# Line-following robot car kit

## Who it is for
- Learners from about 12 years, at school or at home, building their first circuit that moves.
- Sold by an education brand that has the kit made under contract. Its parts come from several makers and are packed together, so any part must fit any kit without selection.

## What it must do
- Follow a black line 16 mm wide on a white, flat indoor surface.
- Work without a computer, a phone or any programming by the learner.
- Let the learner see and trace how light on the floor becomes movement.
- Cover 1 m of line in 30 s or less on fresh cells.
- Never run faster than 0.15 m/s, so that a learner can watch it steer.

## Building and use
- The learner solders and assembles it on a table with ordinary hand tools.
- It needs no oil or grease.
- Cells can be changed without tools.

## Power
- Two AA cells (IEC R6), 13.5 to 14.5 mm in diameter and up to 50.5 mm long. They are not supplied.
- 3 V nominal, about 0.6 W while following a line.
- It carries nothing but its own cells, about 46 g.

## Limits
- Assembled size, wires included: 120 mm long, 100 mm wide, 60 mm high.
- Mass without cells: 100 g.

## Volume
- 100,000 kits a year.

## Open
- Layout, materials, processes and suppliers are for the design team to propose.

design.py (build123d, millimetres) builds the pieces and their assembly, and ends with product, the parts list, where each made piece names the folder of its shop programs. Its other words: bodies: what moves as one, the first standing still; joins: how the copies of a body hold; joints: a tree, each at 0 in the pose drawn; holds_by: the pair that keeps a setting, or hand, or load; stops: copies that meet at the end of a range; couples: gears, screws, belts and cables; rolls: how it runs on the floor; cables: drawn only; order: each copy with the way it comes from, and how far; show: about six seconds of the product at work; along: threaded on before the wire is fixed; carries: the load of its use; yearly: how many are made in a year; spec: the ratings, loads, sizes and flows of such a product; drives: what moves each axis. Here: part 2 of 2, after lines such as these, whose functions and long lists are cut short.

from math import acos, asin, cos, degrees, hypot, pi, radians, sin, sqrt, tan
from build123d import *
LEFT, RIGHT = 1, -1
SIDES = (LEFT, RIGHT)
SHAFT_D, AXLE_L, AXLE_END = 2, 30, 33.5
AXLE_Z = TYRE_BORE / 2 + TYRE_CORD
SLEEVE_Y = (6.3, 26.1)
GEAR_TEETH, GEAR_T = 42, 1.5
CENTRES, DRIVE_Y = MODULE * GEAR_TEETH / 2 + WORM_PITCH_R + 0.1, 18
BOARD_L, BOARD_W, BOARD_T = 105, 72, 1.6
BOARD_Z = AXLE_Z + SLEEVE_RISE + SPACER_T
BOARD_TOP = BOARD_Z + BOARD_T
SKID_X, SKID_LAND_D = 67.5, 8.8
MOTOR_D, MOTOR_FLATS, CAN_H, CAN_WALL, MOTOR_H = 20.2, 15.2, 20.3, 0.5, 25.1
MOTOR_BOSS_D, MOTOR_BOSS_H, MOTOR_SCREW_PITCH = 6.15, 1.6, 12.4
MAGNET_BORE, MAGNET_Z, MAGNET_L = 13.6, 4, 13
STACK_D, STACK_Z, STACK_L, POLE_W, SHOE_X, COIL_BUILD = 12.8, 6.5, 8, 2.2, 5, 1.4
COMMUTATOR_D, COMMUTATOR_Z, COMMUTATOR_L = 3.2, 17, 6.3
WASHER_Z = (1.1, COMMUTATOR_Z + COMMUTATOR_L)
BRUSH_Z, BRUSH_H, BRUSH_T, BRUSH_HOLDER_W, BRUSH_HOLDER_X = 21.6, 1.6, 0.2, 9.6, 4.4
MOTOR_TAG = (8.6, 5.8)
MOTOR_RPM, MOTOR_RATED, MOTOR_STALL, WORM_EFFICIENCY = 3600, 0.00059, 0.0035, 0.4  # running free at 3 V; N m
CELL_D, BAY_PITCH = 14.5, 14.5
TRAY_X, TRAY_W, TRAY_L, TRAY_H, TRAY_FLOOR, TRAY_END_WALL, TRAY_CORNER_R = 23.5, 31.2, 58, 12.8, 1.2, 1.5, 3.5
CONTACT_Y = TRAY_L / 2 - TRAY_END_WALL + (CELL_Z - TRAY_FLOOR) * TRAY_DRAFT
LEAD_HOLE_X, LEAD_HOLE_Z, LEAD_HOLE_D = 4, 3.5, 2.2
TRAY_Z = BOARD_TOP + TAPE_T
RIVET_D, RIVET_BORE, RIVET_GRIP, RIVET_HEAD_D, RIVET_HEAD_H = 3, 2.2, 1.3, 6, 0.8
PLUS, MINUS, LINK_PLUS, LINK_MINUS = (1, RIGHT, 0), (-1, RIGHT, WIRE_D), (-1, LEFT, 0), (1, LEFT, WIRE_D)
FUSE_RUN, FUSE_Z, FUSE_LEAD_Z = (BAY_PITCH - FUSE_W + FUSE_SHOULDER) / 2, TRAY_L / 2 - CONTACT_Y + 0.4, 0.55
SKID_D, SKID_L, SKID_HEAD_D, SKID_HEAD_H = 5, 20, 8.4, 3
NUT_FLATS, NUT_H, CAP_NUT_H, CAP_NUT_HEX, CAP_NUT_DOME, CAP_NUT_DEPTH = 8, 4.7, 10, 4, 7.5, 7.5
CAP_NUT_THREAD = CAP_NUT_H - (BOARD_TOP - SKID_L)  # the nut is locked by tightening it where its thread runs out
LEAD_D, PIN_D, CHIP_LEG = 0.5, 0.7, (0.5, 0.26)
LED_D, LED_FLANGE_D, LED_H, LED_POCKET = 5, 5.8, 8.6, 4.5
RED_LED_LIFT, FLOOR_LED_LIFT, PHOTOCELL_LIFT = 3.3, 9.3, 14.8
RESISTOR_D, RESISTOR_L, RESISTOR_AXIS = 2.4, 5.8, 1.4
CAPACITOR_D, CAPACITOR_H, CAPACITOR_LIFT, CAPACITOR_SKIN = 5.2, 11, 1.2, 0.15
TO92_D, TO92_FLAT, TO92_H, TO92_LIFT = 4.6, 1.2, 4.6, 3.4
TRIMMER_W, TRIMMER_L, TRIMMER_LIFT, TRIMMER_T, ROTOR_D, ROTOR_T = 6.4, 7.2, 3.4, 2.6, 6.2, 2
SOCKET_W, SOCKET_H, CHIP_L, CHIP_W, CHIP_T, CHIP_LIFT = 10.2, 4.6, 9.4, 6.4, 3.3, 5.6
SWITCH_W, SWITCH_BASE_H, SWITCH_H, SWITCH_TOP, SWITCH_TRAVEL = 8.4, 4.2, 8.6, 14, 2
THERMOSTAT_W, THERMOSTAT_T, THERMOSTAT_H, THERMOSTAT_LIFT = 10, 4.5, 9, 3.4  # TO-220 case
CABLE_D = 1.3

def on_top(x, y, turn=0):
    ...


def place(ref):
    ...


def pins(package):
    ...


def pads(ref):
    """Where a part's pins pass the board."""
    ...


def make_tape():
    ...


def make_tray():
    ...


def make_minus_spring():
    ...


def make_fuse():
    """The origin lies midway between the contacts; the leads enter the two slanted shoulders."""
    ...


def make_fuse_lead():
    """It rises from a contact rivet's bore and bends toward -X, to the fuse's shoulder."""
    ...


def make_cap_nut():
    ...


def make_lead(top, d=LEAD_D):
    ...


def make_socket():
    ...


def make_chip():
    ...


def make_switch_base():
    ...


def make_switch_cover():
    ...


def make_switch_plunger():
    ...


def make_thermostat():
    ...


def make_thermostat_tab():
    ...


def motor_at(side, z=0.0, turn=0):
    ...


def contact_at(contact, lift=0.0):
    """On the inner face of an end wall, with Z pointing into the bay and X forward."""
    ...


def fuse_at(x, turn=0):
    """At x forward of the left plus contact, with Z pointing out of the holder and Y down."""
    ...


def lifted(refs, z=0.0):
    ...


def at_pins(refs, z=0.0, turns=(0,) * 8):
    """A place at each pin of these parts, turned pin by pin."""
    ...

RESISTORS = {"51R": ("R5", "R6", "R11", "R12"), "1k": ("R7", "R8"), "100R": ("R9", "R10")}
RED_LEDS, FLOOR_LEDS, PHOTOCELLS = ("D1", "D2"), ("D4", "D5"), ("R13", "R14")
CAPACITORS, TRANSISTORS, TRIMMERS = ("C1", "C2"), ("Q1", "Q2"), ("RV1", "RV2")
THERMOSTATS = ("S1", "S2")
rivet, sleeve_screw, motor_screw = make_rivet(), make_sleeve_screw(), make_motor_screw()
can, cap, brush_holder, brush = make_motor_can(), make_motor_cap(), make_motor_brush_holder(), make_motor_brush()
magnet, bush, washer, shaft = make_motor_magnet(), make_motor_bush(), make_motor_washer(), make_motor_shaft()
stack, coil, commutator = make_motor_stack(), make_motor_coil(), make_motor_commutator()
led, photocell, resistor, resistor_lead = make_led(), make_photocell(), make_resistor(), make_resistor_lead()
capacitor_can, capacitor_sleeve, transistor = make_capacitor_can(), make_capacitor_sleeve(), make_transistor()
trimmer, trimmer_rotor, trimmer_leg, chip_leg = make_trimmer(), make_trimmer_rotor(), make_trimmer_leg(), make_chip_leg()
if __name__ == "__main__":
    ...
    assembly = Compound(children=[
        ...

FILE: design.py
        Location((SKID_X, 0, CAP_NUT_H), (180, 0, 30)) * make_cap_nut(),  # Cap nut-1
        on_top(TRAY_X, 0) * make_tape(),  # Tape-1
        Location((TRAY_X, 0, TRAY_Z)) * make_tray(),  # Tray-1
        *[contact_at(c, c[2]) * rivet for c in (PLUS, MINUS, LINK_PLUS, LINK_MINUS)],  # Contact rivet
        *[contact_at(c) * make_minus_spring() for c in (MINUS, LINK_MINUS)],  # Minus spring
        fuse_at(BAY_PITCH / 2) * Pos(0, 0, FUSE_Z) * make_fuse(),  # Fuse-1
        *[fuse_at(x, turn) * make_fuse_lead() for x, turn in ((0, -135), (BAY_PITCH, -45))],  # Fuse lead
        *[motor_at(s) * can for s in SIDES],  # Motor can
        *[motor_at(s) * cap for s in SIDES],  # Motor cap
        *[motor_at(s) * brush_holder for s in SIDES],  # Motor brush holder
        *[motor_at(s, BRUSH_Z) * Rot(a, 0, 0) * brush for s in SIDES for a in (0, 180)],  # Motor brush
        *[motor_at(s, MAGNET_Z, a) * magnet for s in SIDES for a in (0, 180)],  # Motor magnet
        *[motor_at(s, CAN_WALL - MOTOR_BOSS_H) * bush for s in SIDES],  # Motor bush
        *[motor_at(s) * shaft for s in SIDES],  # Motor shaft
        *[motor_at(s, STACK_Z) * stack for s in SIDES],  # Motor stack
        *[motor_at(s, STACK_Z + STACK_L / 2, a) * coil for s in SIDES for a in (0, 120, 240)],  # Motor coil
        *[motor_at(s, COMMUTATOR_Z) * commutator for s in SIDES],  # Motor commutator
        *[motor_at(s, z) * washer for s in SIDES for z in WASHER_Z],  # Motor washer
        *[at * resistor for at in lifted(RESISTORS["51R"], RESISTOR_AXIS)],  # Resistor 51R
        *[at * resistor_lead for at in at_pins(RESISTORS["51R"], turns=(180, 0))],  # Resistor 51R lead
        *[at * resistor for at in lifted(RESISTORS["1k"], RESISTOR_AXIS)],  # Resistor 1k
        *[at * resistor_lead for at in at_pins(RESISTORS["1k"], turns=(180, 0))],  # Resistor 1k lead
        *[at * resistor for at in lifted(RESISTORS["100R"], RESISTOR_AXIS)],  # Resistor 100R
        *[at * resistor_lead for at in at_pins(RESISTORS["100R"], turns=(180, 0))],  # Resistor 100R lead
        *[at * led for at in lifted(RED_LEDS, RED_LED_LIFT)],  # Red LED
        *[at * make_lead(RED_LED_LIFT + LED_POCKET) for at in at_pins(RED_LEDS)],  # Red LED lead
        *[at * led for at in lifted(FLOOR_LEDS, FLOOR_LED_LIFT)],  # Floor LED
        *[at * make_lead(FLOOR_LED_LIFT + LED_POCKET) for at in at_pins(FLOOR_LEDS)],  # Floor LED lead
        *[at * photocell for at in lifted(PHOTOCELLS, PHOTOCELL_LIFT)],  # Photoresistor
        *[at * make_lead(PHOTOCELL_LIFT) for at in at_pins(PHOTOCELLS)],  # Photoresistor lead
        *[at * capacitor_can for at in lifted(CAPACITORS, CAPACITOR_LIFT)],  # Capacitor
        *[at * capacitor_sleeve for at in lifted(CAPACITORS, CAPACITOR_LIFT)],  # Capacitor sleeve
        *[at * make_lead(CAPACITOR_LIFT + CAPACITOR_SKIN) for at in at_pins(CAPACITORS)],  # Capacitor lead
        *[at * transistor for at in lifted(TRANSISTORS, TO92_LIFT)],  # Transistor
        *[at * make_lead(TO92_LIFT) for at in at_pins(TRANSISTORS)],  # Transistor lead
        *[at * trimmer for at in lifted(TRIMMERS, TRIMMER_LIFT)],  # Trimmer
        *[at * trimmer_rotor for at in lifted(TRIMMERS, TRIMMER_LIFT + TRIMMER_T)],  # Trimmer rotor
        *[at * trimmer_leg for at in at_pins(TRIMMERS, turns=(0, 90, 0))],  # Trimmer lead
        place("U1") * make_socket(),  # Socket-1
        *[at * make_lead(0) for at in at_pins(["U1"])],  # Socket lead
        place("U1") * Pos(0, 0, CHIP_LIFT + CHIP_T / 2) * make_chip(),  # Comparator-1
        *[at * chip_leg for at in at_pins(["U1"], CHIP_LIFT + CHIP_T / 2, (0,) * 4 + (180,) * 4)],  # Comparator leg
        place("SW1") * make_switch_base(),  # Switch-1
        place("SW1") * Pos(0, 0, SWITCH_BASE_H) * make_switch_cover(),  # Switch cover-1
        place("SW1") * Pos(0, 0, SWITCH_BASE_H + SWITCH_TRAVEL) * make_switch_plunger(),  # Switch plunger-1
        *[at * make_lead(0, PIN_D) for at in at_pins(["SW1"])],  # Switch lead
        *[at * make_thermostat() for at in lifted(THERMOSTATS, THERMOSTAT_LIFT)],  # Thermostat
        *[at * make_thermostat_tab() for at in lifted(THERMOSTATS, THERMOSTAT_LIFT)],  # Thermostat tab
        *[at * make_lead(THERMOSTAT_LIFT, PIN_D) for at in at_pins(THERMOSTATS)],  # Thermostat lead
    ])


# ---------------------------------------------------------------- the product


def made(folder, material, finish, **more):
    return {"folder": folder, "material": material, "finish": finish, **more}


def unit(name, parts):
    """The parts of one bought unit: piece, material, finish, grams."""
    return {piece: {"bought": name, "material": material, "finish": finish, **({"grams": grams} if grams else {})} for piece, material, finish, grams in parts}


def leaded(name, piece, material, finish, grams, *more):
    return unit(name, [(piece, material, finish, grams), (f"{piece} lead", "copper", "tin", None), *more])


def copies(piece, n, each=1):
    """The copies of a piece that belong to the nth unit."""
    return [f"{piece}-{each * (n - 1) + k}" for k in range(1, each + 1)]


def stator(n):
    return [c for p, each in (("can", 1), ("cap", 1), ("brush holder", 1), ("brush", 2), ("magnet", 2), ("bush", 1)) for c in copies(f"Motor {p}", n, each)]


def rotor(n):
    return [c for p, each in (("shaft", 1), ("stack", 1), ("coil", 3), ("commutator", 1), ("washer", 2)) for c in copies(f"Motor {p}", n, each)]


def cable(finish, *points):
    return {"d": CABLE_D, "finish": finish, "through": [["chassis", list(at), list(way)] for at, way in points]}


def motor_tag(side, outer):
    return (MOTOR_TAG[0] - CENTRES + 0.6, side * (DRIVE_Y + outer * MOTOR_TAG[1]), BOARD_TOP + BRUSH_Z)


def lead_hole(contact, out):
    return (TRAY_X + contact[0] * LEAD_HOLE_X, -CONTACT_Y - out, TRAY_Z + LEAD_HOLE_Z)


def from_contact(contact):
    """The first points of a holder's lead: its strands are riveted under the contact's head, and it leaves by the hole beside it."""
    rivet, hole = contact_at(contact, CABLE_D / 2).position, Vector(lead_hole(contact, -CABLE_D / 2))
    way = (hole - rivet).normalized()
    return [(rivet + way * RIVET_HEAD_D / 2, way), (lead_hole(contact, 0.4), (0, -1, 0)), (lead_hole(contact, 1.8), (0, -1, 0))]


def into_pad(ref, pin):
    """The last two points of a wire, which enters its pad square to the board."""
    x, y = pads(ref)[pin - 1]
    z, way = (BOARD_Z, 1) if ref == "J1" else (BOARD_TOP, -1)
    return [((x, y, z - 2 * way), (0, 0, way)), ((x, y, z), (0, 0, way))]


def axle_steps(n, side, name):
    """Each sleeve gets its spacer first. The axle is pushed into the wheel until it meets the bench, and takes the rest in turn."""
    inner, outer = f"{name} inner sleeve", f"{name} outer sleeve"
    return [
        *[{"group": group, "steps": [{"put": [sleeve]}, {"put": [spacer], **FROM_ABOVE}]}
          for group, sleeve, spacer in zip((inner, outer), copies("Sleeve", n, 2), copies("Spacer", n, 2))],
        {"group": f"{name} axle", "steps": [
            {"put": [f"Wheel-{n}"]},
            *[{"put": [copy], "from": [0, -side, 0], "travel": AXLE_L + 5} for copy in (f"Axle-{n}", f"@{outer}", f"Spacer-{4 + n}", f"Gear-{n}", f"@{inner}")],
            {"put": [f"Tyre-{n}"], "from": [0, side, 0], "travel": 10},
        ]},
    ]


DRIVES = [(1, LEFT, "left"), (2, RIGHT, "right")]
MOTOR = f"DC motor 130, 3 V, {MOTOR_RPM} rpm, 0.12 A loaded, 0.53 A stalled, shaft end knurled"
# In the order of soldering: piece, its places on the board, and its parts besides the leads
SOLDERED = [
    *[(f"Resistor {value}", refs, ()) for value, refs in RESISTORS.items()], ("Socket", ["U1"], ()), ("Transistor", TRANSISTORS, ()),
    ("Red LED", RED_LEDS, ()), ("Trimmer", TRIMMERS, ("rotor",)), ("Capacitor", CAPACITORS, ("sleeve",)), ("Switch", ["SW1"], ("cover", "plunger")),
    ("Thermostat", THERMOSTATS, ("tab",)),
    ("Photoresistor", PHOTOCELLS, ()), ("Floor LED", FLOOR_LEDS, ()),
]
LEADS = {ref: copies(f"{piece} lead", n, len(pads(ref))) for piece, refs, _ in SOLDERED for n, ref in enumerate(refs, 1)}
CHIP_LEGS = copies("Comparator leg", 1, len(pins("dip8")))
FROM_ABOVE, FROM_BELOW = {"from": [0, 0, 1], "travel": 35}, {"from": [0, 0, -1], "travel": 35}

product = {
    "name": "Line-following car kit",
    "yearly": 100000,
    "pieces": {
        "Board": made("board", "FR4", "#0b5aa5 plastic"),
        "Axle": made("axle", "stainless steel 304", "stainless steel"),
        "Wheel": made("wheel", "acetal (POM)", "#ececec plastic"),
        "Gear": made("gear", "acetal (POM)", "white plastic"),
        "Worm": made("worm", "PA6", "white plastic"),
        "Sleeve": made("sleeve", "PA6", "#f2f0e6 plastic"),
        "Spacer": made("spacer", "PP", "#f2b01e plastic"),
        "Tape": made("tape", "foam", "white"),
        **unit("open cell holder for 2 x AA, with riveted contacts, 26 AWG leads and a resettable fuse (holds 0.9 A, trips at 1.8 A) between its left contacts", [
            ("Tray", "ABS", "#f6f4ec plastic", 4.3), ("Contact rivet", "brass C260", "brass", 0.24),
            ("Minus spring", "spring steel", "nickel", 0.16),
            ("Fuse", "epoxy", "#e0a818 plastic", 0.5), ("Fuse lead", "copper", "tin", None)]),
        "Tyre": {"bought": "tyre: O-ring 18 x 2.65 EPDM 70, stretched on its rim", "material": "rubber EPDM", "finish": "black rubber"},
        "Sleeve screw": {"bought": "TAPPING 2.2x8", "finish": "nickel"},
        "Motor screw": {"bought": "TAPPING 1.7x4", "finish": "blackened steel"},
        "Skid screw": {"bought": "cross-recessed screw M5 x 20, small pan head", "material": "mild steel S235", "finish": "zinc steel", "grams": 3.8,
                       "threads": [{"male": True, "d": SKID_D, "pitch": 0.8, "from": [0, 0, 0], "to": [0, 0, -SKID_L]}]},
        "Nut": {"bought": "ISO4032 M5", "finish": "zinc steel"},
        "Cap nut": {"bought": "cap nut M5, 8 across flats, 10 high", "material": "mild steel S235", "finish": "zinc steel", "grams": 2.2,
                    "threads": [{"male": False, "d": SKID_D, "pitch": 0.8, "from": [0, 0, 0], "to": [0, 0, CAP_NUT_THREAD]}]},
        **unit(MOTOR, [
            ("Motor can", "steel DC01", "zinc steel", 5.6), ("Motor cap", "PA6", "#d02520 plastic", 0.9),
            ("Motor brush holder", "PA6", "#ddd3b8 plastic", 0.1), ("Motor brush", "phosphor bronze", "tin", 0.06),
            ("Motor magnet", "ferrite", "dark grey", 2.6), ("Motor bush", "sintered bronze", "bronze", 0.2),
            ("Motor shaft", "stainless steel 420", "steel", 1.0), ("Motor stack", "electrical steel M400-50A", "steel", 3.2),
            ("Motor coil", "copper", "copper", 0.5), ("Motor commutator", "copper", "copper", 0.2), ("Motor washer", "brass C260", "brass", 0.02)]),
        **leaded("metal film resistor 51 ohm 0.25 W", "Resistor 51R", "ceramic", "#3f93d0 paint", 0.1),
        **leaded("metal film resistor 1 kohm 0.25 W", "Resistor 1k", "ceramic", "#3f93d0 paint", 0.1),
        **leaded("metal film resistor 100 ohm 0.25 W", "Resistor 100R", "ceramic", "#3f93d0 paint", 0.1),
        **leaded("red LED, 5 mm, 2 V 30 mA", "Red LED", "epoxy", "#e81c18 plastic", 0.2),
        **leaded("clear red LED, 5 mm, 2 V 30 mA", "Floor LED", "epoxy", "clear", 0.2),
        **leaded("photoresistor GL5516, 5 mm", "Photoresistor", "ceramic", "#b9654a plastic", 0.1),
        **leaded("PNP transistor SS8550D, TO-92, 1.5 A 1 W, gain 160 to 300", "Transistor", "epoxy", "black plastic", 0.15),
        **leaded("IC socket DIP-8", "Socket", "PBT-GF30", "black plastic", 0.4),
        **leaded("thermostat, normally closed, opens at 45 C, 1 A, TO-220 case with two leads", "Thermostat", "epoxy", "black plastic", 0.8,
                 ("Thermostat tab", "copper", "tin", 1.2)),
        **leaded("electrolytic capacitor 100 uF 25 V, 5 x 11", "Capacitor", "aluminium 1050-H14", "aluminium", 0.35, ("Capacitor sleeve", "PVC", "black plastic", 0.04)),
        **leaded("trimmer potentiometer RM065, 10 kohm", "Trimmer", "PBT-GF30", "#1440c0 plastic", 0.2, ("Trimmer rotor", "PA6", "#f0f0e6 plastic", 0.07)),
        **leaded("latching push switch, DPDT, 30 V 1 A a pole", "Switch", "PA6", "black plastic", 0.4,
                 ("Switch cover", "PA6", "#a9a9a6 plastic", 0.2), ("Switch plunger", "acetal (POM)", "white plastic", 0.1)),
        **unit("dual comparator LM393, DIP-8", [("Comparator", "epoxy", "#1c1c1e plastic", 0.4), ("Comparator leg", "copper", "tin", None)]),
    },
    "bodies": {
        "chassis": ["Board-1"],
        **{f"{name} wheel": [f"Axle-{n}", f"Wheel-{n}", f"Tyre-{n}", f"Gear-{n}", f"Spacer-{4 + n}"] for n, _, name in DRIVES},
        **{f"{name} rotor": [*rotor(n), f"Worm-{n}"] for n, _, name in DRIVES},
        "plunger": ["Switch plunger-1"],
        "right trimmer": ["Trimmer rotor-1"],
        "left trimmer": ["Trimmer rotor-2"],
    },
    "joins": [
        *[[f"Axle-{n}", copy, "press"] for n in (1, 2) for copy in (f"Wheel-{n}", f"Gear-{n}")],
        *[[f"Sleeve-{n}", f"Spacer-{n}", "press"] for n in (1, 2, 3, 4)],
        *[[f"Motor shaft-{n}", f"Worm-{n}", "press"] for n in (1, 2)],
        *[[f"Tyre-{n}", f"Wheel-{n}", "press"] for n in (1, 2)],  # stretched into the groove
        ["Tape-1", "Board-1", "glue"], ["Tape-1", "Tray-1", "glue"],  # the tape sticks by itself on both faces
        *[[lead, "Board-1", "solder"] for leads in LEADS.values() for lead in leads],
        *[[leg, "Socket-1", "press"] for leg in CHIP_LEGS],  # gripped by the socket's spring contacts, and pulled out by hand
    ],
    "joints": [
        *[{"name": f"{name} wheel", "type": "hinge", "on": "chassis", "moves": f"{name} wheel", "at": [0, s * SLEEVE_Y[1], AXLE_Z], "axis": [0, 1, 0]}
          for _, s, name in DRIVES],
        *[{"name": f"{name} rotor", "type": "hinge", "on": "chassis", "moves": f"{name} rotor", "at": [-CENTRES, s * DRIVE_Y, BOARD_TOP], "axis": [0, 0, 1]}
          for _, s, name in DRIVES],
        # A latch inside holds the plunger a little short of its stop, and a spring returns it at the next push
        {"name": "switch", "type": "slide", "on": "chassis", "moves": "plunger", "at": list(place("SW1").position + Vector(0, 0, SWITCH_H)),
         "axis": [0, 0, -1], "range": [0, SWITCH_TRAVEL], "holds_by": ["Switch cover-1", "Switch plunger-1"]},
        *[{"name": f"{name} trimmer", "type": "hinge", "on": "chassis", "moves": f"{name} trimmer",
           "at": list(place(f"RV{n}").position + Vector(0, 0, TRIMMER_LIFT)), "axis": [0, 0, 1], "range": [-105, 105],
           "holds_by": [f"Trimmer-{n}", f"Trimmer rotor-{n}"]} for n, name in ((1, "right"), (2, "left"))],
    ],
    "stops": [
        {"joint": "switch", "at": 0, "between": ["Switch plunger-1", "Switch cover-1"]},
        {"joint": "switch", "at": SWITCH_TRAVEL, "between": ["Switch plunger-1", "Switch-1"]},
    ],
    # Each worm drives its gear, and the wheel can't turn it back
    "couples": [{"follows": f"{name} rotor", "drive": f"{name} wheel", "ratio": -GEAR_TEETH, "between": [f"Worm-{n}", f"Gear-{n}"]} for n, _, name in DRIVES],
    # At the full 3 V, and speed without load; the transistor's drop takes about a tenth off peak and speed
    "drives": [{"joint": f"{name} wheel", "by": [f"Motor can-{n}", f"Motor shaft-{n}"], "rated": MOTOR_RATED * GEAR_TEETH * WORM_EFFICIENCY,
                "peak": MOTOR_STALL * GEAR_TEETH * WORM_EFFICIENCY, "speed": 6 * MOTOR_RPM / GEAR_TEETH} for n, _, name in DRIVES],
    "rolls": {"along": [1, 0, 0], "wheels": [["left wheel", "Tyre-1"], ["right wheel", "Tyre-2"]]},
    # One rail: 3 V from two AA cells that the user fits, with C1 and C2 (200 uF) across it. A resettable fuse lies between the cells. The kit has no flyback diodes.
    # It takes 0.2 A running and 0.65 A as a motor starts on fresh cells; 1.25 A if both sensors are dark and both motors start.
    # Holder plus: red lead to J1.1 and the rail. Minus: black lead to J1.2, then both poles (1 A each) of the latching switch SW1, the only stop.
    # Right motor: Q1 from U1 pin 7, by the black and white leads from M1. Left motor: Q2 from U1 pin 1, by the grey and purple leads from M2.
    # Q1 and Q2 bear 1.5 A; a stall takes 0.57 A, a gain of 95 on the 6 mA that U1 sinks at least. A red LED with 51 ohm lies across each motor.
    # Thermostats S1 (right) and S2 (left) lie in series with the motors, against their cans, and open at 45 C.
    # Sensors: R13 (right) and R14 (left) are soldered in, each fed through its trimmer and 1k; both halves of U1 read them. D4 and D5 light the floor.
    # Over white a sensor stands at 0.18 of the rail with its trimmer centred, inside U1's input range (rail - 1.5 V) down to 2.2 V;
    # U1 answers rightly as long as one of its two inputs is in that range.
    "cables": [
        cable("#7b3f9e plastic", (motor_tag(LEFT, 1), (1, -0.4, 0.4)), ((3, 17.5, 50.2), (0.7, -0.7, 0)), ((9.8, 11.8, 41.5), (0, -0.05, -1)),
              ((6.9, 11.5, 31), (-0.15, 0, -1)), *into_pad("M2", 2)),
        cable("#8c8f94 plastic", (motor_tag(LEFT, -1), (1, 0.5, 0.6)), ((2.2, 15.6, 48.8), (0.9, -0.4, 0)), ((8.2, 10.8, 41.5), (0, -0.15, -1)),
              ((6.6, 9.6, 31), (-0.1, -0.1, -1)), *into_pad("M2", 1)),
        cable("black plastic", (motor_tag(RIGHT, 1), (1, 0.5, 0.1)), ((6.4, -15.4, 50.6), (0.4, 0.9, 0)), ((7, -11.7, 40), (-0.08, 0, -1)),
              *into_pad("M1", 1)),
        cable("#e6e3d8 plastic", (motor_tag(RIGHT, -1), (1, -0.2, 0.3)), ((3.8, -12.4, 47.8), (0.9, 0.4, 0)), ((6.8, -10.2, 40), (-0.05, 0.1, -1)),
              *into_pad("M1", 2)),
        cable("#c81e1e plastic", *from_contact(PLUS), ((25, -35.5, 20), (-0.3, 0, -1)),
              ((20.5, -31, 12.8), (-0.7, 0.7, 0)), ((22, -21.5, 14), (0.8, 0.6, 0.1)), ((33, -18.5, 15), (1, -0.1, 0.1)),
              ((39.6, -21.6, 16), (0.7, -0.7, 0.2)), *into_pad("J1", 1)),
        cable("black plastic", *from_contact(MINUS), ((25, -37, 28.4), (0.6, -0.8, 0.2)),
              ((31.2, -48.5, 29), (0, -0.6, -0.8)), ((27, -42, 17), (-0.3, 0.8, -0.5)), ((25.2, -30.5, 13.5), (0.1, 1, 0.3)),
              ((29, -19, 17), (0.7, 0.7, 0.1)), ((39.5, -18.5, 16.6), (0.8, -0.6, 0)), *into_pad("J1", 2)),
    ],
    "order": [
        {"put": ["Board-1"]},
        {"put": ["Skid screw-1"], **FROM_ABOVE},
        {"put": ["Nut-1"], **FROM_BELOW},
        {"put": ["Cap nut-1"], **FROM_BELOW},
        *[{"put": [f"{piece}-{n}", *LEADS[ref], *[f"{piece} {part}-{n}" for part in others]],
           **(FROM_ABOVE if place(ref).position.Z > BOARD_Z else FROM_BELOW)} for piece, refs, others in SOLDERED for n, ref in enumerate(refs, 1)],
        *[step for n, side, name in DRIVES for step in (
            {"put": [*stator(n), *rotor(n)], **FROM_ABOVE},
            {"put": copies("Motor screw", n, 2), **FROM_BELOW},
            {"put": [f"Worm-{n}"], **FROM_BELOW},
            *axle_steps(n, side, name),
            # Both sleeves are gripped by their end faces, square to the axle, until their screws are tight
            {"put": [f"@{name} axle"], "path": [[1.2, 0, 0], [0, 0, -30]]},
            {"put": copies("Sleeve screw", n, 2), **FROM_ABOVE},
        )],
        {"group": "holder", "steps": [
            {"put": ["Tray-1", *copies("Contact rivet", 1, 4), *copies("Minus spring", 1, 2), "Fuse-1", *copies("Fuse lead", 1, 2)]},
            {"put": ["Tape-1"], **FROM_BELOW},
        ]},
        {"put": ["@holder"], **FROM_ABOVE},
        {"put": ["Comparator-1", *CHIP_LEGS], **FROM_ABOVE},
    ],
    "show": [
        {"move": {"left trimmer": 60, "right trimmer": -60}, "seconds": 1},
        {"move": {"switch": SWITCH_TRAVEL}, "seconds": 0.5},
        {"light": True, "seconds": 0.5},
        {"move": {"roll": 300}, "seconds": 3.5, "steady": True},
        {"move": {"switch": 0}, "seconds": 0.5},
    ],
    "carries": [{"on": ["Tray-1"], "newtons": 0.5}],  # two alkaline cells
    "spec": {"size": [BOARD_L, BOARD_W, None], "grams": 90, "volts": 3, "watts": 0.6},
}
